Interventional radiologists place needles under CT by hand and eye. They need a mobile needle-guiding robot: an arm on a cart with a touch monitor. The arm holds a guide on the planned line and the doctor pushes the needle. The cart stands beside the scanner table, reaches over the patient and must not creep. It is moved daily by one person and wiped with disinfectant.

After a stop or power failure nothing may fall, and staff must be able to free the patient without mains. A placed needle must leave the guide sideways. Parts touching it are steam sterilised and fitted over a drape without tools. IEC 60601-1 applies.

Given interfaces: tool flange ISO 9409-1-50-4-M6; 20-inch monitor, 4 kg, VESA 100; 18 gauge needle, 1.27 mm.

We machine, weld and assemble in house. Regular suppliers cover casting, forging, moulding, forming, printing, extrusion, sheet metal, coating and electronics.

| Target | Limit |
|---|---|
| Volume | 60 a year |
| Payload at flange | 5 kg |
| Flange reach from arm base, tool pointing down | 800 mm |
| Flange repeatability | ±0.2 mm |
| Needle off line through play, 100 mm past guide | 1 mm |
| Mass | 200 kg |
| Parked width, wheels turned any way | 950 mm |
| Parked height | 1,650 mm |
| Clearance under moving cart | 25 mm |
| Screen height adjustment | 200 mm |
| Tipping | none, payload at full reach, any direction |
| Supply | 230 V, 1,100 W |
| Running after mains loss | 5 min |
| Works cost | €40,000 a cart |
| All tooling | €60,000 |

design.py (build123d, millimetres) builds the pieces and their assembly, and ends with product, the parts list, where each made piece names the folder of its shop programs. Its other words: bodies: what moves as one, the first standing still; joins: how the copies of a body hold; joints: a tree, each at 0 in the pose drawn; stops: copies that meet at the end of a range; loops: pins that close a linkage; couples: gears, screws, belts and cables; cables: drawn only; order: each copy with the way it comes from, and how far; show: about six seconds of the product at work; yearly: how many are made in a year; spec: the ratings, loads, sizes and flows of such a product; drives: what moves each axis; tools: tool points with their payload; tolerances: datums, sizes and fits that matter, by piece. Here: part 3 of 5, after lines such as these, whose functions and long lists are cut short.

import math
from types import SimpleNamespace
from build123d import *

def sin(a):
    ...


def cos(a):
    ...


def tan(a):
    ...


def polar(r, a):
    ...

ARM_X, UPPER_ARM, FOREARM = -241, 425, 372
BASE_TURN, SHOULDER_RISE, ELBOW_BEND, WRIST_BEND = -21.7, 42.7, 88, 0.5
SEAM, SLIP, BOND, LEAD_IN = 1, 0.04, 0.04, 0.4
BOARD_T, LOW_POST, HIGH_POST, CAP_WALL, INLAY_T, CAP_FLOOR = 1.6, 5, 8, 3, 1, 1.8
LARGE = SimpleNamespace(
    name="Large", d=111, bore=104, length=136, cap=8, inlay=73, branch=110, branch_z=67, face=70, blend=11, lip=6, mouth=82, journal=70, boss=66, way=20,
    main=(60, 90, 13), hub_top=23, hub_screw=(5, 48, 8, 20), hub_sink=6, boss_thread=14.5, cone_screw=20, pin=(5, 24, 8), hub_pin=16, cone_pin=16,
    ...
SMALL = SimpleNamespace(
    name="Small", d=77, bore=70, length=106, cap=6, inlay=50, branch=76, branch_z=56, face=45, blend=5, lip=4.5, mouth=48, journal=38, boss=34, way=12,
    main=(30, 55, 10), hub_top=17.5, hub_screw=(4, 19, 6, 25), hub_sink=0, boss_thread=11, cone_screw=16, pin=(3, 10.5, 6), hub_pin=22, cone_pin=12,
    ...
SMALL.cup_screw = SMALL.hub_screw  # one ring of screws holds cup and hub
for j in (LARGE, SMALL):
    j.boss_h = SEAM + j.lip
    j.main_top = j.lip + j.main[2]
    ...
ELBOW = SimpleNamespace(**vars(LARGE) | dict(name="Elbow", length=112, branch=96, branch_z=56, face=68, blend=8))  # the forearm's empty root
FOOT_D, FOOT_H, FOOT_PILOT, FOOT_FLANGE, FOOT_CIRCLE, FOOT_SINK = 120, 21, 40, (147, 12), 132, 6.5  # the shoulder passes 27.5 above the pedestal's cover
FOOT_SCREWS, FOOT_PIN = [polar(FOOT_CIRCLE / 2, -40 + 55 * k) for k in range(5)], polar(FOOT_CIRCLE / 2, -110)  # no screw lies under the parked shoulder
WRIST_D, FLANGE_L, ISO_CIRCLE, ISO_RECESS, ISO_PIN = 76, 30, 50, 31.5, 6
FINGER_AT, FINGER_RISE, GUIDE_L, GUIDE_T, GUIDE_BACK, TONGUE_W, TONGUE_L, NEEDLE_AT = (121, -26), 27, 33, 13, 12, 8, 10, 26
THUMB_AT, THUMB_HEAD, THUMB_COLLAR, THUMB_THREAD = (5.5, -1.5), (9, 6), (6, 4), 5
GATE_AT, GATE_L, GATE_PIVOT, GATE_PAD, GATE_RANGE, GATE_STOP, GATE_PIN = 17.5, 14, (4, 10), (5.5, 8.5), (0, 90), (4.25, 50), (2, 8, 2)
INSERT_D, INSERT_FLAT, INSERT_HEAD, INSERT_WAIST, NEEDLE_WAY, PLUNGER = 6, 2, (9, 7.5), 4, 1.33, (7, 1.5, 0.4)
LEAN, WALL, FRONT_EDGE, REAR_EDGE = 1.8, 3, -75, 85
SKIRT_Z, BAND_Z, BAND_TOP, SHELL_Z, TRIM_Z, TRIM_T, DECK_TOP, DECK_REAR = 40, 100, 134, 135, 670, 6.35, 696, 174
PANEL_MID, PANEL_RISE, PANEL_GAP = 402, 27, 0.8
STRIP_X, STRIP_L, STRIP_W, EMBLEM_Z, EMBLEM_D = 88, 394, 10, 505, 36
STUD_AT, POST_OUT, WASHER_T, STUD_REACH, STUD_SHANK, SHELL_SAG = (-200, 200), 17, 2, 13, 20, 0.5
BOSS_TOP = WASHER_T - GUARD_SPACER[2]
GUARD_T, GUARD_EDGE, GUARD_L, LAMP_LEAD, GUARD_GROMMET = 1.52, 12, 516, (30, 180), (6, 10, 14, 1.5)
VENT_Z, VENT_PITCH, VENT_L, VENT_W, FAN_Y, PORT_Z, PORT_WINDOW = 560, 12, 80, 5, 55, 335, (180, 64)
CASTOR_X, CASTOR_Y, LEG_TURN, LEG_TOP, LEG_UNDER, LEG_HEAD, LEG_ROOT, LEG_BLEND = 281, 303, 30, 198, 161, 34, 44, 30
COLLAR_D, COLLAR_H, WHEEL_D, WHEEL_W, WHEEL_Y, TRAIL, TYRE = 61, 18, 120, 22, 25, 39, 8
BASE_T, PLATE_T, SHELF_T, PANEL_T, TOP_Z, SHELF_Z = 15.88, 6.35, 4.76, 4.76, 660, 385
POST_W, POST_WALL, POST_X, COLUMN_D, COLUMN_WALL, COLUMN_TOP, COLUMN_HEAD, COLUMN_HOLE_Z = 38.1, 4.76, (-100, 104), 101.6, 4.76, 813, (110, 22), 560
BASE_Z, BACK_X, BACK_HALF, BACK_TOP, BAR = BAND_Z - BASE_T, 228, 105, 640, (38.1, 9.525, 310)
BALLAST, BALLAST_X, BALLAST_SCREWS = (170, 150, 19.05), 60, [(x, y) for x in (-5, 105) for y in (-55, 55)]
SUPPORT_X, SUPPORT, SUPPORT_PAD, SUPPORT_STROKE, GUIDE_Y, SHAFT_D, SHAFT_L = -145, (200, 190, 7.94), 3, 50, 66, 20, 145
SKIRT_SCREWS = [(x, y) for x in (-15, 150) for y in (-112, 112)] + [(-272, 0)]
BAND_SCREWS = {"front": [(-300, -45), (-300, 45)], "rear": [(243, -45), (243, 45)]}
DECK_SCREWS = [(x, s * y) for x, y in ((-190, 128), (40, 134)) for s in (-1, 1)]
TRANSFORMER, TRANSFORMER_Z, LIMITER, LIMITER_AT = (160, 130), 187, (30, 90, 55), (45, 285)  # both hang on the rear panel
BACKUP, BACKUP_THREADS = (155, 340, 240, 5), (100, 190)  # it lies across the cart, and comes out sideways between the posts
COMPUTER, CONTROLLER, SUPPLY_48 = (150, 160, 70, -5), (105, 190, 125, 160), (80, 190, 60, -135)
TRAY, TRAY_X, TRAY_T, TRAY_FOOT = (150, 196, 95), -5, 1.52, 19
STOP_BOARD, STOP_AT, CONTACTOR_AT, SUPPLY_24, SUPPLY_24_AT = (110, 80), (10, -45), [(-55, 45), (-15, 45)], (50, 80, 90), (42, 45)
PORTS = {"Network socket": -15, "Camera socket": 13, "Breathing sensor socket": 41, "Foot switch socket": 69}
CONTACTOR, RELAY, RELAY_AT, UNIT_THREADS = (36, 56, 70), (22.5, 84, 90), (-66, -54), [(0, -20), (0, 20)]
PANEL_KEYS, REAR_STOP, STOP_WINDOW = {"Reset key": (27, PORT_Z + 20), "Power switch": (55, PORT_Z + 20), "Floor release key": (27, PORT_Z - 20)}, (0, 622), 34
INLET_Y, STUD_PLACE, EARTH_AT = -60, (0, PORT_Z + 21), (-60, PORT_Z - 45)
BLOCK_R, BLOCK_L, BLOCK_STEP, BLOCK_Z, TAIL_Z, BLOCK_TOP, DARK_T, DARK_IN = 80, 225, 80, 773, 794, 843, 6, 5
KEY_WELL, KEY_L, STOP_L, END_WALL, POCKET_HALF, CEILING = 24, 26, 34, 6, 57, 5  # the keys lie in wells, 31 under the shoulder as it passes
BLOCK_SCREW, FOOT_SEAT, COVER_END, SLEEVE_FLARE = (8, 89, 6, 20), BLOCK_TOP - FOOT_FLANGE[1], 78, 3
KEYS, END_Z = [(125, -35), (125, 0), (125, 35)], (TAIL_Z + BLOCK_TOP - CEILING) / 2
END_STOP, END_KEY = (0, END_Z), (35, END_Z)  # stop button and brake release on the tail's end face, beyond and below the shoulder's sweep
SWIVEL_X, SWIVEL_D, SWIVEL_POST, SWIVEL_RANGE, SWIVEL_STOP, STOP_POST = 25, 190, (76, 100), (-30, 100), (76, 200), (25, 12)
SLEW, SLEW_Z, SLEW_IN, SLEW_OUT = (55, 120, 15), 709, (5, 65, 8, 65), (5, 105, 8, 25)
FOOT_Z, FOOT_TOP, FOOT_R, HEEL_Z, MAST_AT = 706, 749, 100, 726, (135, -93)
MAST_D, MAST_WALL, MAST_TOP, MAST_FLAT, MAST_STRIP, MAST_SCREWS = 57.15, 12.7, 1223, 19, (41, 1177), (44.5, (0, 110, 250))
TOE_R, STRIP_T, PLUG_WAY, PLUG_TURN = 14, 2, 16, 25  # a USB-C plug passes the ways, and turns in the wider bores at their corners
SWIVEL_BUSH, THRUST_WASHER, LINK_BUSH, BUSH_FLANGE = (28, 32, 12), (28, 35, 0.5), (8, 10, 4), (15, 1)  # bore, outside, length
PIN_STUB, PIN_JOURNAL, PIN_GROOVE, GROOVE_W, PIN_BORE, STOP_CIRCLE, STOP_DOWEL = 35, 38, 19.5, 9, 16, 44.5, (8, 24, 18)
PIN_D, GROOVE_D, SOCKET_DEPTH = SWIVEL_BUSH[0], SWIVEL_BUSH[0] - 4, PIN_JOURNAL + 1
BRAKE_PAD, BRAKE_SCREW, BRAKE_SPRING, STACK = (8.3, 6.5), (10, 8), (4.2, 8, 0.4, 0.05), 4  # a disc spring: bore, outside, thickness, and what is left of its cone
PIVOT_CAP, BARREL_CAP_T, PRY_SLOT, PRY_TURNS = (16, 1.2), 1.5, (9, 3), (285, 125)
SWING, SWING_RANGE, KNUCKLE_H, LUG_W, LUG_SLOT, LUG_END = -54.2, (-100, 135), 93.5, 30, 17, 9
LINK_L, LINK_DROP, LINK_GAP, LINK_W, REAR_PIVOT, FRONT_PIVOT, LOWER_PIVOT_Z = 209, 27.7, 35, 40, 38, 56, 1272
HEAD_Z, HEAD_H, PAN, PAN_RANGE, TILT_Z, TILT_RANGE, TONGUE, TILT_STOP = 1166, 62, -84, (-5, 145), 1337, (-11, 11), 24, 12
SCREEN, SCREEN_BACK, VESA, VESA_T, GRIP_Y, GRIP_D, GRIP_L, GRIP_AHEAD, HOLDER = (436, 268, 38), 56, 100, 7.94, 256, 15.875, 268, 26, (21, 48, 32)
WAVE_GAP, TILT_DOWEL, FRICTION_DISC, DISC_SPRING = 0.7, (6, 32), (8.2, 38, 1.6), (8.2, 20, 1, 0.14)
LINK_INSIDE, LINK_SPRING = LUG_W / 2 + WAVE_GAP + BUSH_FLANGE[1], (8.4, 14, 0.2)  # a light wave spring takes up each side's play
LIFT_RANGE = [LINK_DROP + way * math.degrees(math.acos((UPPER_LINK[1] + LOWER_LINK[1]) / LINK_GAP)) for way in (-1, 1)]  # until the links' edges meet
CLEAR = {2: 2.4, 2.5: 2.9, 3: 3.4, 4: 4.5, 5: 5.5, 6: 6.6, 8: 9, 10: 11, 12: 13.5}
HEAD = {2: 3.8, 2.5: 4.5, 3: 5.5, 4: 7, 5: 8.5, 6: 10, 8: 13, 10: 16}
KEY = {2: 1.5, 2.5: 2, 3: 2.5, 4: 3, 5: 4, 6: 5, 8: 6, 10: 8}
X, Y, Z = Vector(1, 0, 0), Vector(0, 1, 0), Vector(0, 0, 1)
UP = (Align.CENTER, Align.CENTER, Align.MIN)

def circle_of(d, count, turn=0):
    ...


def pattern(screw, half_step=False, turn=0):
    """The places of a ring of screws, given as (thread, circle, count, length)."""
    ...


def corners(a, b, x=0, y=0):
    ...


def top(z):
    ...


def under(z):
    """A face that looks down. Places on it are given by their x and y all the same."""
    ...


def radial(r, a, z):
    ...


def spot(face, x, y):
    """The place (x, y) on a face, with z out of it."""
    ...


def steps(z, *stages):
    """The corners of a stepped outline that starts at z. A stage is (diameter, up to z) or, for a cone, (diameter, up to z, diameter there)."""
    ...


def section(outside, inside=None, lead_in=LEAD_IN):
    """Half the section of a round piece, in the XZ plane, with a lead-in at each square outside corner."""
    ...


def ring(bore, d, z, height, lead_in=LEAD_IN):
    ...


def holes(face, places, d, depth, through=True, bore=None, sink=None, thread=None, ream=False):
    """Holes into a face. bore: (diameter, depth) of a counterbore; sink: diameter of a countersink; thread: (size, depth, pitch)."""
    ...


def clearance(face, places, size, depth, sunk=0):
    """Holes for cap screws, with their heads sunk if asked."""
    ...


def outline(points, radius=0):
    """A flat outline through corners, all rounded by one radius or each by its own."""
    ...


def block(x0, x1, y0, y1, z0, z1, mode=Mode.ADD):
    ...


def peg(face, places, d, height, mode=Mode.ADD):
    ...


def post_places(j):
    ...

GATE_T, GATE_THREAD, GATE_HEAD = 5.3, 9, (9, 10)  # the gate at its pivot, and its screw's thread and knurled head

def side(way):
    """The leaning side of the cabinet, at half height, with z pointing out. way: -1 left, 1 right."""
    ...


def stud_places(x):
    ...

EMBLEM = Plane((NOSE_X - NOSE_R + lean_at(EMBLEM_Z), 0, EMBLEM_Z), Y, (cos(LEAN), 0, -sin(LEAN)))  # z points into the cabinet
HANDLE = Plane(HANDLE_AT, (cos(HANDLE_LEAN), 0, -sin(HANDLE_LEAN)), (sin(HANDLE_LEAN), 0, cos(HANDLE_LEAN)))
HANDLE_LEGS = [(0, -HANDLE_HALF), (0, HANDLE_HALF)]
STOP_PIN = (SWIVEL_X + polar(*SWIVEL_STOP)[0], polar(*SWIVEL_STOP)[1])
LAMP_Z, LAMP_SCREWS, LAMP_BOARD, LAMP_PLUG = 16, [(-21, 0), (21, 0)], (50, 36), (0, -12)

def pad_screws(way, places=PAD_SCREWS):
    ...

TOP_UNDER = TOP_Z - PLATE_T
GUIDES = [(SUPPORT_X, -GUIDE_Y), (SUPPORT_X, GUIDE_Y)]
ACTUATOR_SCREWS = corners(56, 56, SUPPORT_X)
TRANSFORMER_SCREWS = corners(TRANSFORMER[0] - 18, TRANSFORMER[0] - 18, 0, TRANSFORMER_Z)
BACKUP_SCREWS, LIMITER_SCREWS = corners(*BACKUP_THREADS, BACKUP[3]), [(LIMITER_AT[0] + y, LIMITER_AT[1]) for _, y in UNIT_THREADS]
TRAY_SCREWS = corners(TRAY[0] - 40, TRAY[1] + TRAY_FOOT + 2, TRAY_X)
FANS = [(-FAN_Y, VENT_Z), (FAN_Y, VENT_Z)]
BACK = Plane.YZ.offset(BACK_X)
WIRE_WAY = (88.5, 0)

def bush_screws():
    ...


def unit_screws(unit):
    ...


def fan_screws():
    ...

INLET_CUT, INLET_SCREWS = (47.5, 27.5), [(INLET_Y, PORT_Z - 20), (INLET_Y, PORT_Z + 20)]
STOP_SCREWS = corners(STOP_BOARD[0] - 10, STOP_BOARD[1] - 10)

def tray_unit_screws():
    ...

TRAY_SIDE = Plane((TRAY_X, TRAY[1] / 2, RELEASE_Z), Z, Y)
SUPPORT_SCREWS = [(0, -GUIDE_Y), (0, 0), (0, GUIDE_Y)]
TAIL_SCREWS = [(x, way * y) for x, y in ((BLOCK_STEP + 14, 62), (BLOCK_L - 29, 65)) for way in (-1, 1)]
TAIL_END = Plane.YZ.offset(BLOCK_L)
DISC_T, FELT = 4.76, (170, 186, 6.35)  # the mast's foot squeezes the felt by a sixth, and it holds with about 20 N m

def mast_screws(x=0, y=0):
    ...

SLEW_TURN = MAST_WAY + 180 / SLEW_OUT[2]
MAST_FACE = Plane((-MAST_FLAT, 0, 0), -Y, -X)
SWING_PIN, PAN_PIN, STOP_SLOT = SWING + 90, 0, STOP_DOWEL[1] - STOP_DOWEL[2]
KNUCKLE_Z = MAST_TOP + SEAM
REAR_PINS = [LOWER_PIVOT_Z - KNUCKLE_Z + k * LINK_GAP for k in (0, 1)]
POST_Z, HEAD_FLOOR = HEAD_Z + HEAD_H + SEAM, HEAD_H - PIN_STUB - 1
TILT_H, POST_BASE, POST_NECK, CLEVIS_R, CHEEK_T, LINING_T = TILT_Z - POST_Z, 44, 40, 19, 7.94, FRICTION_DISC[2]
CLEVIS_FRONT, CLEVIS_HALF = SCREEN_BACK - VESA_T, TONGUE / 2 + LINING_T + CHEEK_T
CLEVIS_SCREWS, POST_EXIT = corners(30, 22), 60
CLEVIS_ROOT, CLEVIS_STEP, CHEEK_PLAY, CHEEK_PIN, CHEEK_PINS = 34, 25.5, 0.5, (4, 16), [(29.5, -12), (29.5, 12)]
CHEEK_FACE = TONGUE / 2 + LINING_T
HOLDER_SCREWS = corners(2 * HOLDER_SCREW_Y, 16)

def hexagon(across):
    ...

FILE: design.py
def make_cap_screw(d, length):
    with BuildPart() as screw:
        revolve(section(steps(-length, (d, 0), (HEAD[d], d)), None, 0.3))
        extrude(top(d) * hexagon(KEY[d]), -0.55 * d, mode=Mode.SUBTRACT)
    return screw.part


def make_sunk_screw(d, length):
    with BuildPart() as screw:
        revolve(section(steps(-length, (d, -0.62 * d), (d, 0, 2.24 * d)), None, 0.3))
        extrude(hexagon({3: 2, 4: 2.5, 5: 3, 8: 5}[d]), -0.4 * d, mode=Mode.SUBTRACT)
    return screw.part


def make_button_screw(d, length):
    with BuildPart() as screw:
        revolve(section(steps(-length, (d, 0), (1.9 * d, 0.08 * d), (1.9 * d, 0.22 * d, 1.72 * d), (1.72 * d, 0.55 * d, 0.8 * d)), None, 0))
        extrude(top(0.55 * d) * hexagon(KEY[d] - 1), -0.3 * d, mode=Mode.SUBTRACT)
    return screw.part


def make_round(z, *stages):
    """A plain stepped part: a pin, stud, button, socket or small screw."""
    with BuildPart() as part:
        revolve(section(steps(z, *stages), None, 0.3))
    return part.part


def make_shoulder_screw():
    """Its shoulder runs into the guide's bore and ends short of the thread insert, so that the head clamps the gate. The knurl is left off"""
    d, length = GATE_PIVOT
    return make_round(-GATE_THREAD, (3, 0), (d, length), (GATE_HEAD[0], length + GATE_HEAD[1]))


def make_thumb_screw():
    """Its neck turns freely in the tongue. The knurl is left off"""
    return make_round(-TONGUE_W - THUMB_THREAD, (3, -TONGUE_W), (2.2, 0), THUMB_COLLAR, (THUMB_HEAD[0], THUMB_COLLAR[1] + THUMB_HEAD[1]))


def make_ball_plunger():
    """With its sprung ball standing out"""
    with BuildPart() as plunger:
        length, ball, stroke = PLUNGER
        revolve(ring(0, 3, -length, length, 0.3))
        with Locations((0, 0, stroke - ball / 2)):
            Sphere(ball / 2)
        block(-0.2, 0.2, -2, 2, -length, 0.5 - length, Mode.SUBTRACT)
    return plunger.part


def make_nut(d, across, height):
    with BuildPart() as nut:
        extrude(hexagon(across), height)
        peg(top(0), [(0, 0)], d, height, Mode.SUBTRACT)
    return nut.part


def make_lock_nut():
    with BuildPart() as nut:
        add(make_nut(8, 13, 6.8))
        revolve(section(steps(6.8, (12.2, 9.2, 10.4)), steps(6.8, (8, 9.2)), 0))
    return nut.part


def make_disc_spring(bore, d, t, cone):
    """As it sits, with a quarter of its cone left."""
    with BuildPart() as spring:
        revolve(Plane.XZ * outline([(d / 2, 0), (d / 2, t), (bore / 2, t + cone), (bore / 2, cone)]))
    return spring.part


def make_link_bush():
    with BuildPart() as bush:
        bore, d, length = LINK_BUSH
        revolve(section(steps(0, BUSH_FLANGE, (d, length)), steps(0, (bore + SLIP, length)), 0.2))
    return bush.part


def make_brake_screw():
    with BuildPart() as screw:
        d, length = BRAKE_SCREW
        revolve(ring(0, d, -length, length, 0.6))
        extrude(hexagon(d / 2), -3, mode=Mode.SUBTRACT)
    return screw.part

def make_friction_disc():
    """Its notch keys it to the stop pin."""
    with BuildPart() as disc:
        revolve(ring(*FRICTION_DISC[:2], 0, LINING_T, 0))
        with BuildSketch():
            SlotCenterPoint((0, TILT_STOP + 5), (0, TILT_STOP), TILT_DOWEL[0] + 0.2)
        extrude(amount=LINING_T, mode=Mode.SUBTRACT)
    return disc.part


def make_grommet(sizes, t, r=None):
    """In a flat wall t thick, or bent round the column of radius r."""
    bore, hole, d, lip = sizes

    def layer(start, end):
        if r is None:
            return Solid.make_box(2 * d, 2 * d, end - start, Plane((-d, -d, start)))
        axis = Plane((-d, 0, -r), Y, X)
        return Solid.make_cylinder(r + end, 2 * d, axis) - Solid.make_cylinder(r + start, 2 * d, axis)

    with BuildPart() as grommet:
        peg(top(-d / 2), [(0, 0)], d, d)
        add(layer(-t, 0), mode=Mode.SUBTRACT)
        peg(top(-d / 2), [(0, 0)], hole, d)
        add(layer(-t - lip, lip), mode=Mode.INTERSECT)
        peg(top(-d / 2), [(0, 0)], bore, d, Mode.SUBTRACT)
    return grommet.part


def make_ring_terminal():
    with BuildPart() as terminal:
        peg(top(0), [(0, 0)], 8.5, 0.8)
        block(0, 9, -2, 2, 0, 0.8)
        peg(Plane((7.8, 0, 2.5), Y, X), [(0, 0)], 4.9, 10.5)
        peg(top(0), [(0, 0)], 4.3, 0.8, Mode.SUBTRACT)
    return terminal.part


def make_standoff(length, stud, depth):
    with BuildPart() as standoff:
        extrude(hexagon(5.5), length)
        peg(top(length - depth), [(0, 0)], 3, depth, Mode.SUBTRACT)
        if stud:
            peg(top(-stud), [(0, 0)], 3, stud)
    return standoff.part


STEM_Z = LEG_UNDER - COLLAR_H
AXLE = Plane((-TRAIL, 0, WHEEL_D / 2), X, -Y)


def make_castor_stem():
    return make_round(STEM_Z - 36, (20, STEM_Z - 9), (46, STEM_Z - 6), (44, STEM_Z), (12, LEG_UNDER + 20))


def make_castor_body():
    with BuildPart() as body:
        half, r = WHEEL_Y - WHEEL_W / 2 - 0.5, WHEEL_D / 2
        peg(top(r + 14), [(0, 0)], 46, STEM_Z - 9 - r - 14)
        for way in (-1, 1):
            peg(AXLE.offset(half if way > 0 else -half - WHEEL_W), [(0, 0)], WHEEL_D + 2, WHEEL_W, Mode.SUBTRACT)
        extrude(AXLE * outline([(-r + 3, 4), (-14, -14), (14, -14), (TRAIL, 16), (TRAIL, r + 4), (-20, r - 1), (-r + 8, 28)], [0, 10, 10, 0, 0, 40, 20]), half, both=True)
        extrude(AXLE * outline([(-r - 2, 8), (-r - 24, 12), (-r - 26, 20), (-r - 2, 15)], 2), 24, both=True)  # the brake pedal
        extrude(AXLE * outline([(-r - 4, 9), (-r + 6, 9), (-r + 20, 40), (-r + 12, 40), (-r - 4, 15)]), half - 1, both=True)
        add(Solid.make_box(12, 1, 2 * half, Plane((r - 3.5, 0, -half))).moved(AXLE.location * Rot(0, 0, 135)), mode=Mode.SUBTRACT)  # the seam of its hood
        peg(top(STEM_Z - 36), [(0, 0)], 20.1, 30, Mode.SUBTRACT)
        peg(AXLE.offset(-r), [(0, 0)], 12.1, WHEEL_D, Mode.SUBTRACT)
    return body.part


def make_castor_wheels():
    with BuildPart() as wheels:
        inner, outer, rim = WHEEL_Y - WHEEL_W / 2, WHEEL_Y + WHEEL_W / 2, WHEEL_D - 2 * TYRE
        revolve(section(steps(0, (12, inner), (rim, outer - 1), (rim - 6, outer, 50), (44, outer + 1.5, 20)), None, 0))
        add([Solid.make_box(36, 1, 2, Plane((2, 24, outer - 1.6))).rotate(Axis.Z, 36 * k) for k in range(10)], mode=Mode.SUBTRACT)  # the swirl on the wheel's disc
        mirror(about=Plane.XY)
    return wheels.part


def make_castor_tyre():
    with BuildPart() as tyre:
        revolve(ring(WHEEL_D - 2 * TYRE, WHEEL_D, -WHEEL_W / 2, WHEEL_W, 0))
        fillet([e for e in tyre.edges().filter_by(GeomType.CIRCLE) if e.radius > WHEEL_D / 2 - 1], 6)
    return tyre.part


def make_case(length, width, height, screws=(), tapped_at=(), size=4):
    """An electric unit: a case on a foot plate with holes, or with threads in its floor."""
    with BuildPart() as case:
        block(-length / 2, length / 2, -width / 2, width / 2, 0, height)
        fillet(case.edges().filter_by(Axis.Z), 4)
        if screws:
            a, b = screws[-1]
            block(-a - 7, a + 7, -b - 7, b + 7, 0, 3)
            clearance(top(3), screws, 5, 3)
            for k in range(int(height / 14)):
                block(-length / 2 + 10, length / 2 - 10, -width / 2, 1.5 - width / 2, 10 + 12 * k, 14 + 12 * k, Mode.SUBTRACT)  # louvres
        if tapped_at:
            peg(top(0), tapped_at, size, 2 * size + 2, Mode.SUBTRACT)
    return case.part


def make_unit(unit):
    return make_case(*unit[:3], [(x - unit[3], y) for x, y in unit_screws(unit)])


def make_transformer():
    with BuildPart() as transformer:
        d, height = TRANSFORMER
        Cylinder(d / 2 - 1, height, align=UP)
        fillet(transformer.edges().sort_by(Axis.Z)[-1], 20)
        block(-d / 2, d / 2, -d / 2, d / 2, 0, 3)
        clearance(top(3), [(x, z - TRANSFORMER_Z) for x, z in TRANSFORMER_SCREWS], 5, 3)
    return transformer.part


def make_fan():
    with BuildPart() as fan:
        with BuildSketch():
            RectangleRounded(80, 80, 4)
            Circle(38, mode=Mode.SUBTRACT)
            Circle(16)
            with PolarLocations(26, 7):
                Rectangle(28, 7, rotation=20)
        extrude(amount=25)
        clearance(top(25), corners(71.5, 71.5), 4, 25)
    return fan.part


FILTER_T = 5


def make_fan_filter():
    with BuildPart() as cassette:
        with BuildSketch():
            RectangleRounded(80, 80, 4)
        extrude(amount=FILTER_T)
        peg(top(0), [(0, 0)], 78, 2 * FILTER_T)
        clearance(top(FILTER_T), corners(71.5, 71.5), 4, FILTER_T)
    return cassette.part


def make_slab(a, b, height):
    with BuildPart() as slab:
        Box(a, b, height, align=UP)
    return slab.part


def make_inlet():
    with BuildPart() as inlet:
        block(-25.75, 25.75, -25, 25, 0, 3)
        block(1 - INLET_CUT[0] / 2, INLET_CUT[0] / 2 - 1, 0.5 - INLET_CUT[1] / 2, INLET_CUT[1] / 2 - 0.5, -45, 0)
        block(-20, 4, -9, 9, -14, 3, Mode.SUBTRACT)  # IEC 60320 C14
        block(9, 20, -9, 9, 3, 7)
        holes(top(3), [(0, z - PORT_Z) for _, z in INLET_SCREWS], CLEAR[3], 3, sink=6.72)
    return inlet.part


def make_socket():
    return make_round(-24, (14, -10), (16, 0), (20, 2), (14, 9))


def make_key():
    return make_round(-KEY_L, (15, -15), (16, 0), (18, 2), (12, 2.3))


def make_stop_button():
    return make_round(-STOP_L, (8, -28), (15, -9.5), (16, 0), (20, 5), (14, 13), (20, 21, 30), (30, 25), (30, 27, 22))


def make_linear_bush():
    with BuildPart() as bush:
        revolve(section(steps(0, (54, 8), (32, 42)), steps(0, (SHAFT_D, 42))))
        clearance(top(8), circle_of(43, 4, 45), 5, 8)
    return bush.part


SUPPORT_TOP = SKIRT_Z + SUPPORT_PAD + SUPPORT[2]
PISTON_Z = BAND_Z + 10 + SUPPORT_STROKE


def make_actuator_body():
    with BuildPart() as body:
        block(-35, 35, -35, 35, BAND_Z, BAND_Z + 6)
        peg(top(BAND_Z), [(0, 0)], 50, 190)
        peg(top(BAND_Z), [(0, 0)], 25.1, 10, Mode.SUBTRACT)
        peg(top(BAND_Z + 10), [(0, 0)], 34.2, SUPPORT_STROKE + 10, Mode.SUBTRACT)
        clearance(top(BAND_Z + 6), corners(56, 56), 5, 6)
    return body.part


def make_actuator_rod():
    with BuildPart() as rod:
        revolve(section(steps(SUPPORT_TOP, (25, PISTON_Z), (34, PISTON_Z + 10))))
        peg(top(SUPPORT_TOP), [(0, 0)], 8, 16, Mode.SUBTRACT)
    return rod.part


def make_slew_ring(outer):
    with BuildPart() as race:
        revolve(ring(*((83.2, SLEW[1]) if outer else (SLEW[0], 83)), 0, SLEW[2], 0.6))
        if outer:
            clearance(under(0), pattern(SLEW_OUT, turn=SLEW_TURN), SLEW_OUT[0], SLEW[2], 5.4)
        else:
            peg(top(0), pattern(SLEW_IN), SLEW_IN[0], SLEW[2], Mode.SUBTRACT)
    return race.part


def strut_length(lift):
    """From pin to pin, along the parallelogram's diagonal."""
    return math.sqrt(LINK_L**2 + LINK_GAP**2 + 2 * LINK_L * LINK_GAP * sin(lift - LINK_DROP))


STRUT_PISTON, STRUT_STROKE = 60, [strut_length(a) - strut_length(0) + spare for a, spare in zip(LIFT_RANGE, (-3, 3))]


def strut_eye(x):
    peg(Plane.XZ.offset(0.2 - LUG_SLOT / 2), [(x, 0)], 14, LUG_SLOT - 0.4)
    peg(Plane.XZ.offset(-LUG_SLOT), [(x, 0)], 8.1, 2 * LUG_SLOT, Mode.SUBTRACT)


def make_strut_tube():
    with BuildPart() as tube:
        peg(Plane.YZ.offset(5), [(0, 0)], 8, 15)
        peg(Plane.YZ.offset(16), [(0, 0)], 15, 100)
        peg(Plane.YZ.offset(STRUT_PISTON + STRUT_STROKE[0]), [(0, 0)], 12.2, STRUT_STROKE[1] - STRUT_STROKE[0] + 8, Mode.SUBTRACT)
        peg(Plane.YZ.offset(STRUT_PISTON), [(0, 0)], 6.1, 60, Mode.SUBTRACT)
        strut_eye(0)
    return tube.part


def make_strut_rod():
    with BuildPart() as rod:
        peg(Plane.YZ.offset(STRUT_PISTON), [(0, 0)], 12, 8)
        peg(Plane.YZ.offset(STRUT_PISTON), [(0, 0)], 6, strut_length(0) - STRUT_PISTON - 5)
        strut_eye(strut_length(0))
    return rod.part


BEZEL = 3


def make_monitor_case():
    with BuildPart() as case:
        with BuildSketch():
            RectangleRounded(*SCREEN[:2], 4)
        extrude(amount=SCREEN[2])
        chamfer(case.faces().sort_by(Axis.Z)[0].edges(), 3)
        block(BEZEL - SCREEN[0] / 2, SCREEN[0] / 2 - BEZEL, BEZEL - SCREEN[1] / 2, SCREEN[1] / 2 - BEZEL, SCREEN[2] - 2, SCREEN[2], Mode.SUBTRACT)
        block(-40, 40, -100, -68, 0, 14, Mode.SUBTRACT)  # the bay of its sockets
        peg(top(0), corners(VESA, VESA), 4, 10, Mode.SUBTRACT)
        with BuildSketch(Plane.YZ.offset(-SCREEN[0] / 2)):
            with Locations((-104, SCREEN[2] / 2)):
                SlotOverall(18, 8)
        extrude(amount=1, mode=Mode.SUBTRACT)  # its key
    return case.part


def make_light_bar():
    with BuildPart() as bar:
        with BuildSketch():
            SlotOverall(STRIP_L - 0.6, STRIP_W - 0.6, rotation=90)
        extrude(amount=WALL)
        block(-7, 7, -STRIP_L / 2 - 4, STRIP_L / 2 + 4, -7, 0)
    return bar.part


SOCKET_SLIT = (1, 10)  # width, depth


def make_stud_socket():
    """Two slits part it into four fingers, which spring over the ball."""
    with BuildPart() as socket:
        depth = PANEL_RISE - WALL - WASHER_T - 7
        revolve(section(steps(-depth, (11, -2), (16, 0)), steps(-depth, (8.6, 1.5 - depth, 7.2), (7.2, 3 - depth, 8.4), (8.4, 0)), 0))
        for face in (Plane.XZ, Plane.YZ):
            with BuildSketch(face):
                with Locations((0, -depth)):
                    SlotOverall(2 * SOCKET_SLIT[1], SOCKET_SLIT[0], rotation=90)
            extrude(amount=depth, both=True, mode=Mode.SUBTRACT)
    return socket.part


def make_ball_stud():
    with BuildPart() as stud:
        revolve(section(steps(-STUD_SHANK, (5, 8.8), (6.6, 10.2, 8), (8, 12), (8, STUD_REACH + 1, 5)), None, 0.3))
        extrude(hexagon(10), 3)
    return stud.part


CONNECTOR_L = 48


def make_arm_connector():
    """A socket in the arm's foot, with the cart's plug in it"""
    return make_round(-CONNECTOR_L, (14, 12 - CONNECTOR_L), (18, -2), (22, 0), (LARGE.way - 0.1, 10))


# ---------------------------------------------------------------- Layout

AT, BODIES, JOINS, JOINTS, STOPS, LOOPS, DRIVES, COUPLES, CABLES, FASTENERS = {}, {"frame": []}, [], [], [], [], [], [], [], {}
HOME, FACING = Location(), Rot(0, 0, 90)


def xyz(v):
    """A point or a direction of the layout, as the product stands."""
    return [round(c, 4) for c in (FACING * Pos(Vector(v))).position]


def point(frame, *p):
    return (frame * Pos(*p)).position


def heading(frame, v=Z):
    return point(frame, *v) - frame.position


def frame_at(origin, x, z):
    return Plane(origin, x, z).location


def lay(piece, places, body="frame"):
    """Gives a piece further copies on a body, and returns their names."""
    places = places if isinstance(places, list) else [places]
    known = AT.setdefault(piece, [])
    names = [f"{piece}-{len(known) + k + 1}" for k in range(len(places))]
    known += places
    BODIES.setdefault(body, []).extend(names)
    return names


def spots(frame, face, places):
    return [frame * spot(face, *p) for p in places]


def join(copies, others, how):
    """Each copy to the one other, or in pairs."""
    JOINS.extend([a, b, how] for a, b in zip(copies, others * len(copies) if len(others) == 1 else others))
    return copies


def put(copies, way=None, travel=30, **more):
    return {"put": copies, **({"from": xyz(way), "travel": travel} if way else {}), **more}


def carry(copies, *moves):
    return {"put": copies, "path": [xyz(move) for move in moves]}


def unit(name, order, way, travel):
    """What is built on the bench, and then fitted as one."""
    return [{"group": name, "steps": order}, put(["@" + name], way, travel)]


# The cap screws of the joints, the arm's foot and the mast are class 12.9. These, and the screws of the legs, monitor and tool holder, are set with threadlocker
SCREW_KINDS = {"Cap screw": ("ISO4762", "zinc steel"), "Stainless screw": ("ISO4762", "stainless steel"), "Black screw": ("ISO4762", "blackened steel"),
               "Countersunk screw": ("ISO10642", "zinc steel"), "Button screw": ("ISO7380", "zinc steel")}


def screws(size, length, places, body="frame", kind="Cap screw"):
    name, (standard, finish) = f"{kind} M{size}x{length}", SCREW_KINDS[kind]
    FASTENERS[name] = {"bought": f"{standard} M{size}x{length}", "finish": finish}
    return lay(name, places, body)


def fasten(size, length, places, *kind, deep=0, **more):
    """Lays screws, and returns the step that drives them."""
    return put(screws(size, length, places, *kind, **more), heading(places[0]), length + 2 + deep)


def fasten_ring(screw, frame, face, body, half_step=False, turn=0, deep=0):
    return fasten(screw[0], screw[3], spots(frame, face, pattern(screw, half_step, turn)), body, deep=deep)


def from_side(copy, place, lift, lane=100):
    """The way into the frame: between the posts, along a lane beside the units, and onto its place."""
    start, way = place.position + heading(place) * lift, math.copysign(1, round(place.position.Y) or -1)
    moves = (heading(place) * lift, Y * (way * lane - start.Y), X * -start.X, Y * way * 300)
    return carry([copy], *(move for move in moves if move.length > 0.1))


def fasten_inside(size, length, places, lane=100):
    return [from_side(copy, place, length + 7, lane) for copy, place in zip(screws(size, length, places), places)]


def dowel(d, length, places, body="frame"):
    FASTENERS[f"Dowel pin {d}x{length}"] = {"bought": f"ISO2338 {d}x{length}"}
    return lay(f"Dowel pin {d}x{length}", places, body)


def hinge(name, on, moves, frame, travel=None, **more):
    JOINTS.append({"name": name, "type": "hinge", "on": on, "moves": moves, "at": xyz(frame.position), "axis": xyz(heading(frame)),
                   **({"range": [round(a, 2) for a in travel]} if travel else {}), **more})


def stops(joint, travel, between):
    STOPS.extend({"joint": joint, "at": round(end, 2), "between": between} for end in travel)


def cable(d, finish, *runs):
    """A cable along straight runs, each a body, a frame and corners in it. It is bent to three diameters and a little more."""
    way = [(body, point(frame, *p)) for body, frame, *points in runs for p in points]
    legs = [(b - a).normalized() for (_, a), (_, b) in zip(way, way[1:])]
    through = [[way[0][0], xyz(way[0][1]), xyz(legs[0])]]
    for (body, corner), before, after in zip(way[1:], legs, legs[1:]):
        back = 3.05 * d * tan(before.get_angle(after) / 2)
        for p, along in ((corner - before * back, before), (corner + after * back, after)):
            if math.dist(xyz(p), through[-1][1]) > 0.5:
                through.append([body, xyz(p), xyz(along)])
    if math.dist(xyz(way[-1][1]), through[-1][1]) > 0.5:
        through.append([way[-1][0], xyz(way[-1][1]), xyz(legs[-1])])
    CABLES.append({"d": d, "finish": finish + " rubber", "through": through})


# The frame, and what stands on it

COLUMN, SWIVEL, REAR = Pos(ARM_X, 0, 0), Pos(SWIVEL_X, 0, 0), BACK.location
SIDES = {way: side(way).location for way in (-1, 1)}
DECK_SPACER, SKIRT_SPACER, BOARD_POST = TRIM_Z - TOP_Z, BASE_Z - SKIRT_Z - WALL, 10


def lay_frame():
    def post_at(x):
        return frame_at(point(SIDES[-1], x, 0, -POST_OUT - POST_W / 2), X, (0, sin(LEAN), cos(LEAN)))

    base = lay("Base plate", HOME)
    posts = join(lay("Post", [post_at(x) for x in POST_X] + [Rot(0, 0, 180) * post_at(-x) for x in POST_X]), base, "weld")
    column = join(lay("Column", COLUMN), base, "weld")
    shelf, plate = lay("Shelf", Pos(0, 0, SHELF_Z - SHELF_T)), lay("Top plate", Pos(0, 0, TOP_UNDER))
    panel = join(lay("Rear panel", REAR), base, "weld")
    join(posts + panel, shelf, "weld")
    join(posts + column, plate, "weld")
    head, bar = join(lay("Column head", COLUMN), column, "weld"), join(lay("Handle bar", HANDLE.location), plate, "weld")
    stop = join(lay("Stop post", Pos(*STOP_PIN, 0)), plate, "weld")
    bosses = []
    for way, carriers in ((-1, posts[:2]), (1, posts[2:])):
        welded = [name for x, post in zip(POST_X, carriers) for name in join(lay("Guard boss", spots(SIDES[way], top(-POST_OUT), stud_places(x))), [post], "weld")]
        bosses.append(put(welded, heading(SIDES[way])))
    return [put(base), put(posts + column, Z), *bosses, put(shelf, X, 450), put(plate, Z, 170), put(head, Z), put(bar, X), put(panel, X), put(stop, Z),
            put(lay("Shelf grommet", Pos(*WIRE_WAY, SHELF_Z)), Z), put(lay("Column grommet", COLUMN * radial(COLUMN_D / 2, 0, COLUMN_HOLE_Z).location), X)]


def lay_deck():
    deck = lay("Deck", HOME)
    disc = join(lay("Swivel disc", SWIVEL * Pos(0, 0, DECK_TOP)), deck, "glue")
    return [put(lay("Deck spacer", spots(HOME, top(TOP_Z), DECK_SCREWS)), Z), put(lay("Trim", Pos(0, 0, TRIM_Z)), Z, 170), put(deck, Z, 170),
            *fasten_inside(5, 35, spots(HOME, under(TOP_UNDER), DECK_SCREWS)), put(lay("Swivel post", SWIVEL), Z, 60), put(disc, Z),
            put(join(lay("Felt ring", SWIVEL * Pos(0, 0, DECK_TOP + DISC_T)), disc, "glue"), Z)]


def lay_pedestal():
    pedestal = lay("Pedestal block", COLUMN)
    order = [put(pedestal), put(join(lay("Block top", COLUMN), pedestal, "glue"), Z), put(join(lay("Block collar", COLUMN), pedestal, "glue"), -Z),
             put(lay("Stop button", spots(COLUMN, TAIL_END, [END_STOP])) + lay("Brake release key", spots(COLUMN, TAIL_END, [END_KEY])), X, 40),
             put(lay("Panel nut M16", spots(COLUMN, Plane((BLOCK_L - END_WALL, 0, 0), -Y, -X), [(-y, z) for y, z in (END_STOP, END_KEY)])), -X, 32),
             put(lay("Key", spots(COLUMN, top(BLOCK_TOP), KEYS)), Z, 50), put(lay("Panel nut M16", spots(COLUMN, under(BLOCK_TOP - CEILING), KEYS)), -Z, 50),
             put(lay("Tail cover", COLUMN), -Z), fasten(4, 12, spots(COLUMN, under(TAIL_Z - DARK_T), TAIL_SCREWS), kind="Countersunk screw")]
    return [put(join(lay("Column sleeve", COLUMN), ["Deck-1"], "glue"), Z, 140), *unit("pedestal", order, Z, 70),
            fasten_ring(BLOCK_SCREW, COLUMN, top(FOOT_SEAT - BLOCK_SCREW[0] - 1), "frame", True, deep=FOOT_FLANGE[1]),
            put(join(dowel(6, 14, COLUMN * Pos(*FOOT_PIN, FOOT_SEAT - 8)), pedestal, "press"), Z)]


TRAY_TOP = SHELF_Z + TRAY[2]
STOP_PLACE = Pos(*STOP_AT, TRAY_TOP + BOARD_POST)


def lay_electrics():
    def fit(name, size, z):
        return [carry(lay(name, Pos(size[3], 0, z)), Z, X * (2 - size[3]), -400 * Y), *fasten_inside(5, 8, spots(HOME, top(z + 3), unit_screws(size)), 106)]

    outside, inside = top(PANEL_T), under(0)
    ports = {name: (y, PORT_Z) for name, y in PORTS.items()} | PANEL_KEYS | {"Stop button": REAR_STOP}
    earth = REAR * spot(inside, *EARTH_AT)
    panel = [put(lay("Fan", spots(REAR, inside, FANS)), -X), put(lay("Fan filter", spots(REAR, under(-25), FANS)), -X), *fasten_inside(4, 35, spots(REAR, under(-25 - FILTER_T), fan_screws())),
             put(join(lay("Air duct", spots(REAR, outside, [(0, VENT_Z)])), ["Rear panel-1"], "glue"), X),
             put(lay("Mains inlet", spots(REAR, outside, [(INLET_Y, PORT_Z)])), X, 50), fasten(3, 8, spots(REAR, top(PANEL_T + 3), INLET_SCREWS), kind="Countersunk screw"),
             put([lay(name, spots(REAR, outside, [p]))[0] for name, p in ports.items()] + lay("Earth stud", spots(REAR, outside, [STUD_PLACE])), X, 40),
             put(lay("Panel nut M16", spots(REAR, inside, ports.values())) + lay("Stud nut", spots(REAR, inside, [STUD_PLACE])), -X, 32),
             put(lay("Inrush limiter", REAR * spot(inside, *LIMITER_AT) * Rot(0, 0, 90)), -X), fasten(4, 12, spots(REAR, outside, LIMITER_SCREWS)),
             put(lay("Earth terminal", earth), -X), put(lay("Earth washer", earth * Pos(0, 0, 0.8)), -X), fasten(4, 6, [earth * Pos(0, 0, 1.3)])]  # on bare metal
    below, posts = under(TRAY_TOP - TRAY_T), [(STOP_AT[0] + x, STOP_AT[1] + y) for x, y in STOP_SCREWS]
    battery = Pos(0, 0, SHELF_Z) * TRAY_SIDE.location
    tray = [put(lay("Tray", Pos(0, 0, SHELF_Z))), put(lay("Release battery", battery), Y), fasten(4, 8, spots(battery, under(-TRAY_T), UNIT_THREADS)),
            put(lay("Contactor", spots(HOME, top(TRAY_TOP), CONTACTOR_AT)) + lay("Supply 24 V", Pos(*SUPPLY_24_AT, TRAY_TOP)) + lay("Safety relay", Pos(*RELAY_AT, TRAY_TOP))
                + lay("Board standoff", spots(HOME, top(TRAY_TOP), posts)), Z),
            fasten(4, 8, spots(HOME, below, tray_unit_screws())), fasten(3, 6, spots(HOME, below, posts)),
            put(lay("Stop board", STOP_PLACE), Z), fasten(3, 6, spots(STOP_PLACE, top(BOARD_T), STOP_SCREWS))]
    return [*panel, carry(lay("Transformer", REAR * spot(inside, 0, TRANSFORMER_Z)), -160 * X, -400 * Y), *fasten_inside(5, 8, spots(REAR, under(-3), TRANSFORMER_SCREWS)),
            carry(lay("Backup supply", Pos(BACKUP[3], 0, BAND_Z)), Z, -400 * Y), fasten(5, 25, spots(HOME, under(BASE_Z), BACKUP_SCREWS)),
            *fit("Arm controller", CONTROLLER, SHELF_Z), *fit("Supply 48 V", SUPPLY_48, SHELF_Z),
            *fit("Computer", COMPUTER, SHELF_Z), {"group": "tray", "steps": tray}, carry(["@tray"], 73 * Z, 4 * X, -400 * Y),
            *(carry(screws(5, 8, spots(HOME, top(SHELF_Z + TRAY_T), [(x, y)])), 15 * Z, 3 * y * Y) for x, y in TRAY_SCREWS)]


def lay_floor_support():
    """The pad meets the floor after 40. The controller stops the actuator at 600 N, before a castor lifts."""
    place, body = Pos(SUPPORT_X, 0, 0), "floor support"
    actuator = lay("Actuator body", place) + lay("Actuator rod", place, body)
    plate = lay("Floor plate", place * Pos(0, 0, SKIRT_Z + SUPPORT_PAD), body)
    JOINTS.append({"name": body, "type": "slide", "on": "frame", "moves": body, "at": xyz((SUPPORT_X, 0, BAND_Z)), "axis": [0, 0, -1], "range": [0, SUPPORT_STROKE]})
    DRIVES.append({"joint": body, "by": actuator, "rated": 1500, "peak": 1500, "speed": 6, "brake": True})  # its screw locks itself
    stops(body, (0, SUPPORT_STROKE), actuator)  # its end switches cut off just before
    return [carry(actuator, 52 * Z, -SUPPORT_X * X, -400 * Y), *fasten_inside(5, 20, spots(HOME, top(BAND_Z + 6), ACTUATOR_SCREWS)),
            *(from_side(lay("Linear bush", place)[0], place, 2, GUIDE_Y + 10) for place in spots(HOME, top(BAND_Z), GUIDES)),
            *(from_side(screws(5, 20, [place])[0], place, 60) for place in spots(HOME, top(BAND_Z + 8), bush_screws())),
            put(lay("Guide shaft", spots(HOME, top(SUPPORT_TOP), GUIDES), body), -Z, 120), put(plate, -Z),
            fasten(8, 20, spots(place, under(SKIRT_Z + SUPPORT_PAD), SUPPORT_SCREWS), body, "Countersunk screw"), put(join(lay("Floor pad", place * Pos(0, 0, SKIRT_Z), body), plate, "glue"), -Z)]


def lay_legs():
    order = [put(lay("Ballast", Pos(0, 0, BASE_Z - BALLAST[2])), -Z), fasten(8, 30, spots(HOME, under(BASE_Z - BALLAST[2]), BALLAST_SCREWS))]
    for way, hand in ((-1, "Left"), (1, "Right")):
        order += [put(lay(f"{hand} outrigger", HOME), way * Y, 120), fasten(8, 30, spots(HOME, under(BASE_Z), pad_screws(way)))]
        for end, where in ((-1, "front"), (1, "rear")):
            place, name = Pos(end * CASTOR_X, way * CASTOR_Y, 0) * Rot(0, 0, 90 + 90 * end), f"{where} {hand.lower()}"
            axle, swivel, wheels = place * AXLE.location, f"{name} castor", f"{name} wheels"
            tyres = lay("Castor tyre", [axle * Pos(0, 0, z) for z in (-WHEEL_Y, WHEEL_Y)], wheels)
            castor = lay("Castor stem", place) + lay("Castor body", place, swivel) + lay("Castor wheels", axle, wheels) + tyres
            order += [put(lay("Castor collar", place * Pos(0, 0, STEM_Z)), -Z), put(castor, -Z, 45)]
            hinge(swivel, "frame", swivel, place * Pos(0, 0, STEM_Z - 20))
            hinge(wheels, swivel, wheels, frame_at(axle.position, X, Y))  # the pedal locks both hinges inside the castor
    return order + [put(lay("Skirt spacer", spots(HOME, top(SKIRT_Z + WALL), SKIRT_SCREWS)), -Z), put(lay("Skirt", HOME), -Z, 70),
                    put(lay("Skirt washer", spots(HOME, under(SKIRT_Z), SKIRT_SCREWS)), -Z), fasten(5, 55, spots(HOME, under(SKIRT_Z - 1), SKIRT_SCREWS), kind="Button screw")]


LAMP = EMBLEM.location * Pos(0, 0, LAMP_Z + BOARD_T) * Rot(180, 0, 0)


def lay_covers():
    shell = lay("Front shell", HOME)
    lamp = [put(shell), put(join(lay("Emblem diffuser", EMBLEM.location), shell, "glue"), EMBLEM.z_dir), put(lay("Emblem board", LAMP), EMBLEM.z_dir),
            put(lay("Tapping screw", spots(LAMP, under(0), LAMP_SCREWS)), EMBLEM.z_dir, 12)]
    handle = lay("Handle", HANDLE.location)
    plugs = join(lay("Handle plug", spots(HANDLE.location, top(0), HANDLE_LEGS)), handle, "weld")
    order, places = [], [p for x in POST_X for p in stud_places(x)]
    for k, way in enumerate((-1, 1)):  # the shells float between these and the guards' rubber washers
        order.append(put(join(lay("Shell bush", spots(SIDES[way], top(BOSS_TOP), places)), [f"Guard boss-{4 * k + n + 1}" for n in range(4)], "glue"), heading(SIDES[way])))
    for end, name in ((-1, "front"), (1, "rear")):
        order += [put(lay(f"{name.title()} band", HOME), end * X, 60), carry(screws(5, 20, spots(HOME, top(BAND_Z + 6), BAND_SCREWS[name])), 50 * Z, end * 80 * X)]
    order += [*unit("front shell", lamp, -X, 270), put(lay("Rear cover", HOME), X, 190), *unit("handle", [put(handle), put(plugs, -HANDLE.z_dir)], HANDLE.z_dir, 40),
             *fasten_inside(8, 25, spots(HANDLE.location, under(-BAR[1]), HANDLE_LEGS), 90)]
    for way, hand in ((-1, "Left"), (1, "Right")):
        wall, out = SIDES[way], heading(SIDES[way])
        studs = lay("Ball stud", spots(wall, top(WASHER_T), places))
        panel = lay(f"{hand} side panel", wall)
        sockets = join(lay("Stud socket", spots(wall, top(PANEL_RISE - WALL), places)), panel, "glue")
        join(sockets, studs, "snap")
        inside = [put(panel), put(sockets + join(lay("Light bar", wall * Pos(STRIP_X, 0, PANEL_RISE - WALL)), panel, "glue"), -out)]
        guard = wall * (top(WASHER_T - GUARD_T) if way < 0 else under(WASHER_T)).location
        sheet = lay("Guard", guard)
        bench = [put(sheet), put(join(lay("Guard spacer", spots(wall, top(BOSS_TOP), places)), sheet, "press"), out),
                 put(join(lay("Shell washer", spots(wall, top(-SHELL_SAG), places)), sheet, "glue"), -out), put(lay("Guard grommet", guard * Pos(*LAMP_LEAD, GUARD_T)), out)]
        order += [*unit(f"{hand.lower()} guard", bench, out, 30), put(studs, out), *unit(f"{hand.lower()} panel", inside, out, 80)]
    return order


# The mast and the monitor's arm

MAST = SWIVEL * Pos(*MAST_AT, 0)
KNUCKLE = MAST * Pos(0, 0, KNUCKLE_Z) * Rot(0, 0, SWING)
LINKS = [KNUCKLE * Pos(REAR_PIVOT, 0, z) * Rot(0, LINK_DROP, 0) for z in REAR_PINS]
HEAD_PLACE = KNUCKLE * Pos(REAR_PIVOT + LINK_L * cos(LINK_DROP) + FRONT_PIVOT, 0, HEAD_Z - KNUCKLE_Z) * Rot(0, 0, 180)
MONITOR_POST = HEAD_PLACE * Pos(0, 0, POST_Z - HEAD_Z) * Rot(0, 0, PAN - 180)
CLEVIS = MONITOR_POST * Pos(0, 0, TILT_H)
MONITOR_PLATE = CLEVIS * frame_at((CLEVIS_FRONT, 0, 0), Y, X)
ACROSS = Rot(90, 0, 0)


def lay_stack(name, sizes, place, body):
    """Disc springs in series, from a face outward. Returns the steps that thread them on, and the place on top of them."""
    height = sizes[2] + sizes[3]
    springs = lay(name, [place * Pos(0, 0, height * (k + 1 - k % 2)) * Rot(180 * (1 - k % 2), 0, 0) for k in range(STACK)], body)
    return [put([spring], heading(place)) for spring in springs], place * Pos(0, 0, STACK * height)

def lay_swivel(name, below, above, frame, height, pin_at, travel):
    """A pin and a stop in the piece below, and the bushes and brake of the piece above. Each of the two is a body and its copies.
    The springs press the pad with 210 N, which holds 1 N m beside the bushes' own friction, and follow 0.6 of wear."""
    seat, pad_place, out = frame * Pos(0, 0, -SEAM), frame * radial(GROOVE_D / 2, 180, PIN_GROOVE).location, heading(frame, -X)
    pin = join(lay("Swivel pin", seat, below[0]), below[1], "glue")
    stop = join(lay("Swivel stop pin", seat * Pos(*polar(STOP_CIRCLE / 2, pin_at), -STOP_DOWEL[2]), below[0]), below[1], "press")
    bushes = join(lay("Swivel bush", [frame * Pos(0, 0, z) for z in (SOCKET_DEPTH - SWIVEL_BUSH[2], 0)], above[0]), above[1], "press")
    pad = lay("Brake pad", pad_place, above[0])
    springs, tip = lay_stack("Brake spring", BRAKE_SPRING, pad_place * Pos(0, 0, BRAKE_PAD[1]), above[0])
    hinge(name, below[0], above[0], frame, travel, holds_by=pad + pin)
    stops(name, travel, stop + above[1])
    return [put(stop, Z), put(pin, Z, 40), put(lay("Thrust washer", frame * Pos(0, 0, -THRUST_WASHER[2]), below[0]), Z, height),
            *unit(f"{name} barrel", [put(above[1]), *(put([bush], -Z, height) for bush in bushes)], Z, height),
            put(pad, out), *springs, put(lay("Brake screw", tip * Pos(0, 0, BRAKE_SCREW[1]), above[0]), out, 20)]


def lay_mast():
    foot, mast = lay("Mast foot", SWIVEL, "mast"), lay("Mast", MAST, "mast")
    rings = lay("Slewing ring inner", SWIVEL * Pos(0, 0, SLEW_Z)) + lay("Slewing ring outer", SWIVEL * Pos(0, 0, SLEW_Z), "mast")
    order = [put(foot), put(rings, -Z), fasten_ring(SLEW_OUT, SWIVEL, under(SLEW_Z + 5.4), "mast", turn=SLEW_TURN), put(mast, Z),
             fasten(6, 35, spots(MAST, under(HEEL_Z), mast_screws()), "mast"), put(join(lay("Mast heel", MAST, "mast"), foot, "glue"), -Z),
             put(join(lay("Mast strip", MAST * MAST_FACE.location, "mast"), mast, "glue"), -X),
             put(join(lay("Mast toe", MAST * Pos(-MAST_FLAT - STRIP_T, 0, FOOT_TOP), "mast"), foot, "glue"), -X)]
    hinge("mast swivel", "frame", "mast", SWIVEL * Pos(0, 0, SLEW_Z), SWIVEL_RANGE, holds_by=["Felt ring-1", *foot])
    stops("mast swivel", SWIVEL_RANGE, ["Stop post-1", *foot])
    return [*unit("mast", order, Z, 20), *fasten_inside(SLEW_IN[0], SLEW_IN[3], spots(SWIVEL, under(TOP_UNDER), pattern(SLEW_IN)))]


def lay_monitor_arm():
    knuckle, head, post = lay("Knuckle", KNUCKLE, "knuckle"), lay("Arm head", HEAD_PLACE, "head"), lay("Monitor post", MONITOR_POST, "monitor post")
    order = lay_swivel("monitor swing", ("mast", ["Mast-1"]), ("knuckle", knuckle), KNUCKLE, 45, SWING_PIN - SWING, SWING_RANGE)
    rear, front = [link * ACROSS for link in LINKS], [link * Pos(LINK_L, 0, 0) * ACROSS for link in LINKS]
    along, up, across = (front[1].position - rear[0].position).normalized(), heading(LINKS[0]), heading(rear[0])
    diagonal = frame_at(rear[0].position, along, across.cross(along))
    strut = lay("Gas spring tube", diagonal, "spring tube") + lay("Gas spring rod", diagonal, "spring rod")
    pins = [join(dowel(8, LINK_W, [p * Pos(0, 0, -LINK_W / 2) for p in ends], body), lug, "press") for ends, body, lug in ((rear, "knuckle", knuckle), (front, "head", head))]
    washers = [[name for pin, body in ((rear[k], "knuckle"), (front[k], "head")) for name in lay("Wave washer", [pin * Rot(turn, 0, 0) * Pos(0, 0, LUG_W / 2) for turn in (0, 180)], body)] for k in (0, 1)]
    links, caps, bushes = [], [], []
    for k, (name, place) in enumerate((("Lower", LINKS[0] * Rot(180, 0, 0)), ("Upper", LINKS[1]))):
        body = f"{name.lower()} link"
        link, sides = lay(f"{name} link", place, body), [[pin * Rot(turn, 0, 0) for pin in (rear[k], front[k])] for turn in (0, 180)]
        bushes = [join(lay("Link bush", [p * Pos(0, 0, LINK_INSIDE - BUSH_FLANGE[1]) for p in ends], body), link, "press") for ends in sides]
        links.append([put(link), *(put(pair, -heading(ends[0]), 6) for pair, ends in zip(bushes, sides))])
        caps += [put(join(lay(f"{name} pivot cap", [p * Pos(0, 0, LINK_W / 2) for p in ends], body), link, "glue"), heading(ends[0]), 10) for ends in sides]
    ends = (KNUCKLE * Pos(0, 0, KNUCKLE_H), "knuckle", knuckle, Z), (HEAD_PLACE * Pos(0, 0, -BARREL_CAP_T), "head", head, -Z)
    caps += [put(join(lay("Barrel cap", place * Rot(0, 0, turn), body), barrel, "glue"), way) for (place, body, barrel, way), turn in zip(ends, PRY_TURNS)]
    order += [put(strut, heading(KNUCKLE, X)), put(head, heading(KNUCKLE, X), 40), *unit("lower link", links[0], -Z, 60), *unit("upper link", links[1], up, 80),
              put(washers[0], -Z, 25), put(washers[1], Z, 40), put(pins[0] + pins[1], across, LINK_W + 2), *caps]
    hinge("monitor lift", "knuckle", "upper link", rear[1], LIFT_RANGE, holds_by=[washers[1][0], bushes[0][0]])  # the gas spring carries the weight, and its own brake does most of the holding
    hinge("head level", "upper link", "head", front[1])
    hinge("lower link", "knuckle", "lower link", rear[0])
    hinge("spring eye", "knuckle", "spring tube", rear[0])
    JOINTS.append({"name": "gas spring", "type": "slide", "on": "spring tube", "moves": "spring rod", "at": xyz(point(diagonal, STRUT_PISTON, 0, 0)), "axis": xyz(along),
                   "range": [round(s, 2) for s in STRUT_STROKE]})
    LOOPS.extend({"between": [body, "head"], "at": xyz(pin.position), "axis": xyz(across)} for body, pin in zip(("lower link", "spring rod"), front))
    stops("monitor lift", LIFT_RANGE, ["Upper link-1", "Lower link-1"])
    order += lay_swivel("monitor pan", ("head", head), ("monitor post", post), MONITOR_POST, 45, PAN_PIN - PAN, PAN_RANGE)

    body, pivot, ahead = "monitor", CLEVIS * ACROSS, heading(CLEVIS, X)
    clevis, plate, case = lay("Clevis", CLEVIS, body), lay("Monitor plate", MONITOR_PLATE, body), lay("Monitor case", MONITOR_PLATE * Pos(0, 0, VESA_T), body)
    glass = lay("Monitor glass", MONITOR_PLATE * Pos(0, 0, VESA_T + SCREEN[2] - 2), body)
    grips = [CLEVIS * Rot(turn, 0, 0) * Pos(SCREEN_BACK + GRIP_AHEAD, GRIP_Y, 0) for turn in (0, 180)]
    holders = lay("Grip holder", grips, body)
    cheek, aside = lay("Loose cheek", pivot * Pos(0, 0, -CLEVIS_HALF), body), heading(CLEVIS, Y)
    cheek_pins = join(dowel(*CHEEK_PIN, spots(pivot, top(CHEEK_PLAY - CHEEK_FACE - CHEEK_PIN[1] / 2), CHEEK_PINS), body), clevis, "press")
    bench = [put(plate), put(clevis, -ahead), put(cheek_pins, aside), put(cheek, aside), fasten(5, 16, spots(MONITOR_PLATE, top(VESA_T), CLEVIS_SCREWS), body, "Countersunk screw"), put(case + glass, ahead),
             put(holders, ahead), fasten(4, 16, spots(MONITOR_PLATE, under(0), corners(VESA, VESA) + HOLDER_SCREWS), body),
             put(join(lay("Grip", grips, body), holders, "glue"), Z, GRIP_L)]
    discs = lay("Friction disc", [pivot * Pos(0, 0, z) for z in (TONGUE / 2, -TONGUE / 2 - LINING_T)], "monitor post")
    stop = join(lay("Tilt stop pin", pivot * Pos(0, TILT_STOP, 0.5 - CHEEK_FACE), "monitor post"), post, "press")
    grip = join(lay("Cord grip", MONITOR_POST * radial(POST_NECK / 2 - 8, 0, POST_EXIT).location, "monitor post"), post, "press")
    hinge("monitor tilt", "monitor post", body, pivot, TILT_RANGE, holds_by=discs[:1] + clevis)
    stops("monitor tilt", TILT_RANGE, stop + clevis)
    seats, out = [pivot * Rot(turn, 0, 0) * Pos(0, 0, CLEVIS_HALF) for turn in (0, 180)], heading(pivot)
    washers = lay("Tilt washer", seats, body)
    springs, nut = lay_stack("Disc spring", DISC_SPRING, seats[1] * Pos(0, 0, 1.6), body)  # 1.3 kN after 1.6 of travel: the discs hold with 8.6 N m, against the monitor's 3.9 and a hand's 2.8
    return [*order, put(grip, ahead), *unit("monitor", bench, ahead, 60), put(discs, Z, 40), put(stop, out, TILT_DOWEL[1] + 15), put(washers[:1], out), fasten(8, 65, [seats[0] * Pos(0, 0, 1.6)], body),
            put(washers[1:], -out), *springs, put(lay("Lock nut", nut, body), -out)]


# The arm

OUTWARD, SIDEWAYS = Vector(-cos(BASE_TURN), -sin(BASE_TURN), 0), Vector(sin(BASE_TURN), -cos(BASE_TURN), 0)


def pitched(rise):
    return OUTWARD * cos(rise) + Z * sin(rise)


TOOL_RISE = SHOULDER_RISE - ELBOW_BEND - WRIST_BEND
UPPER_WAY, FORE_WAY, TOOL_WAY, TOOL_UP = pitched(SHOULDER_RISE), pitched(SHOULDER_RISE - ELBOW_BEND), pitched(TOOL_RISE), pitched(TOOL_RISE + 90)


def next_to(j, housing, x):
    """The housing whose output sits on this one's branch."""
    return frame_at(point(housing, j.face + SEAM, 0, j.branch_z), x, heading(housing, X))


def driven_by(j, housing, z):
    """The housing whose branch sits on this one's output."""
    return frame_at(point(housing, 0, 0, -SEAM - j.face) - z * j.branch_z, heading(housing), z)


FOOT = COLUMN * Pos(0, 0, BLOCK_TOP)
J1 = frame_at((ARM_X, 0, BLOCK_TOP + FOOT_H + SEAM), SIDEWAYS, Z)
J2 = next_to(LARGE, J1, UPPER_WAY)
J3 = frame_at(point(J2, UPPER_ARM, 0, 0), -UPPER_WAY, SIDEWAYS)
ROOT = frame_at(point(J3, 0, 0, -SEAM), FORE_WAY, -SIDEWAYS)
J4 = frame_at(point(ROOT, FOREARM, 0, ELBOW.branch_z - SMALL.branch_z), -FORE_WAY, -SIDEWAYS)
J5 = driven_by(SMALL, J4, -TOOL_UP)
J6 = driven_by(SMALL, J5, -TOOL_WAY)
FLANGE = frame_at(point(J6, 0, 0, -SEAM), TOOL_UP, TOOL_WAY)
ADAPTER = FLANGE * Pos(0, 0, FLANGE_L)

# Name, size, housing, the way in which the output's dowel lies, the link before, the link after, whether the housing moves, range about the pose, the boss on its output
# These are the joints' own ranges: the controller also keeps the arm clear of itself, the cart and the mast
AXES = [("base", LARGE, J1, X, "frame", "shoulder link", True, (-175 - BASE_TURN, 175 - BASE_TURN), "Arm foot-1"),
        ("shoulder", LARGE, J2, heading(J1, Y), "shoulder link", "upper arm", True, (-175 - 90 + SHOULDER_RISE, 175 - 90 + SHOULDER_RISE), "Large housing-1"),
        ("elbow", LARGE, J3, FORE_WAY, "upper arm", "forearm", False, (-160 - ELBOW_BEND, 160 - ELBOW_BEND), "Elbow housing-1"),
        ("wrist 1", SMALL, J4, heading(J5, Y), "forearm", "wrist 1 link", False, (-175 + WRIST_BEND, 175 + WRIST_BEND), "Small housing-2"),
        ("wrist 2", SMALL, J5, heading(J6, Y), "wrist 1 link", "wrist 2 link", False, (-175, 175), "Small housing-3"),
        ("tool roll", SMALL, J6, TOOL_UP, "wrist 2 link", "tool", False, (-360, 360), "Tool flange-1")]


def lay_cap(j, place, body):
    cap, way = lay(f"{j.name} cap", place, body), heading(place)
    return [put(cap, way), fasten(3, 6, spots(place, top(j.post_top + CAP_FLOOR), post_places(j)), body),
            put(join(lay(f"{j.name} cap inlay", place * Pos(0, 0, j.top - INLAY_T), body), cap, "glue"), way)]


def lay_way_sleeve(j, place, body, housing):
    """Lines the edge round which the cables turn into a branch."""
    sleeve = lay(f"{'Small' if j is SMALL else 'Large'} way sleeve", place * frame_at((j.bore / 2, 0, j.branch_z), Z, X), body)
    return put(join(sleeve, housing, "press"), heading(place, X))
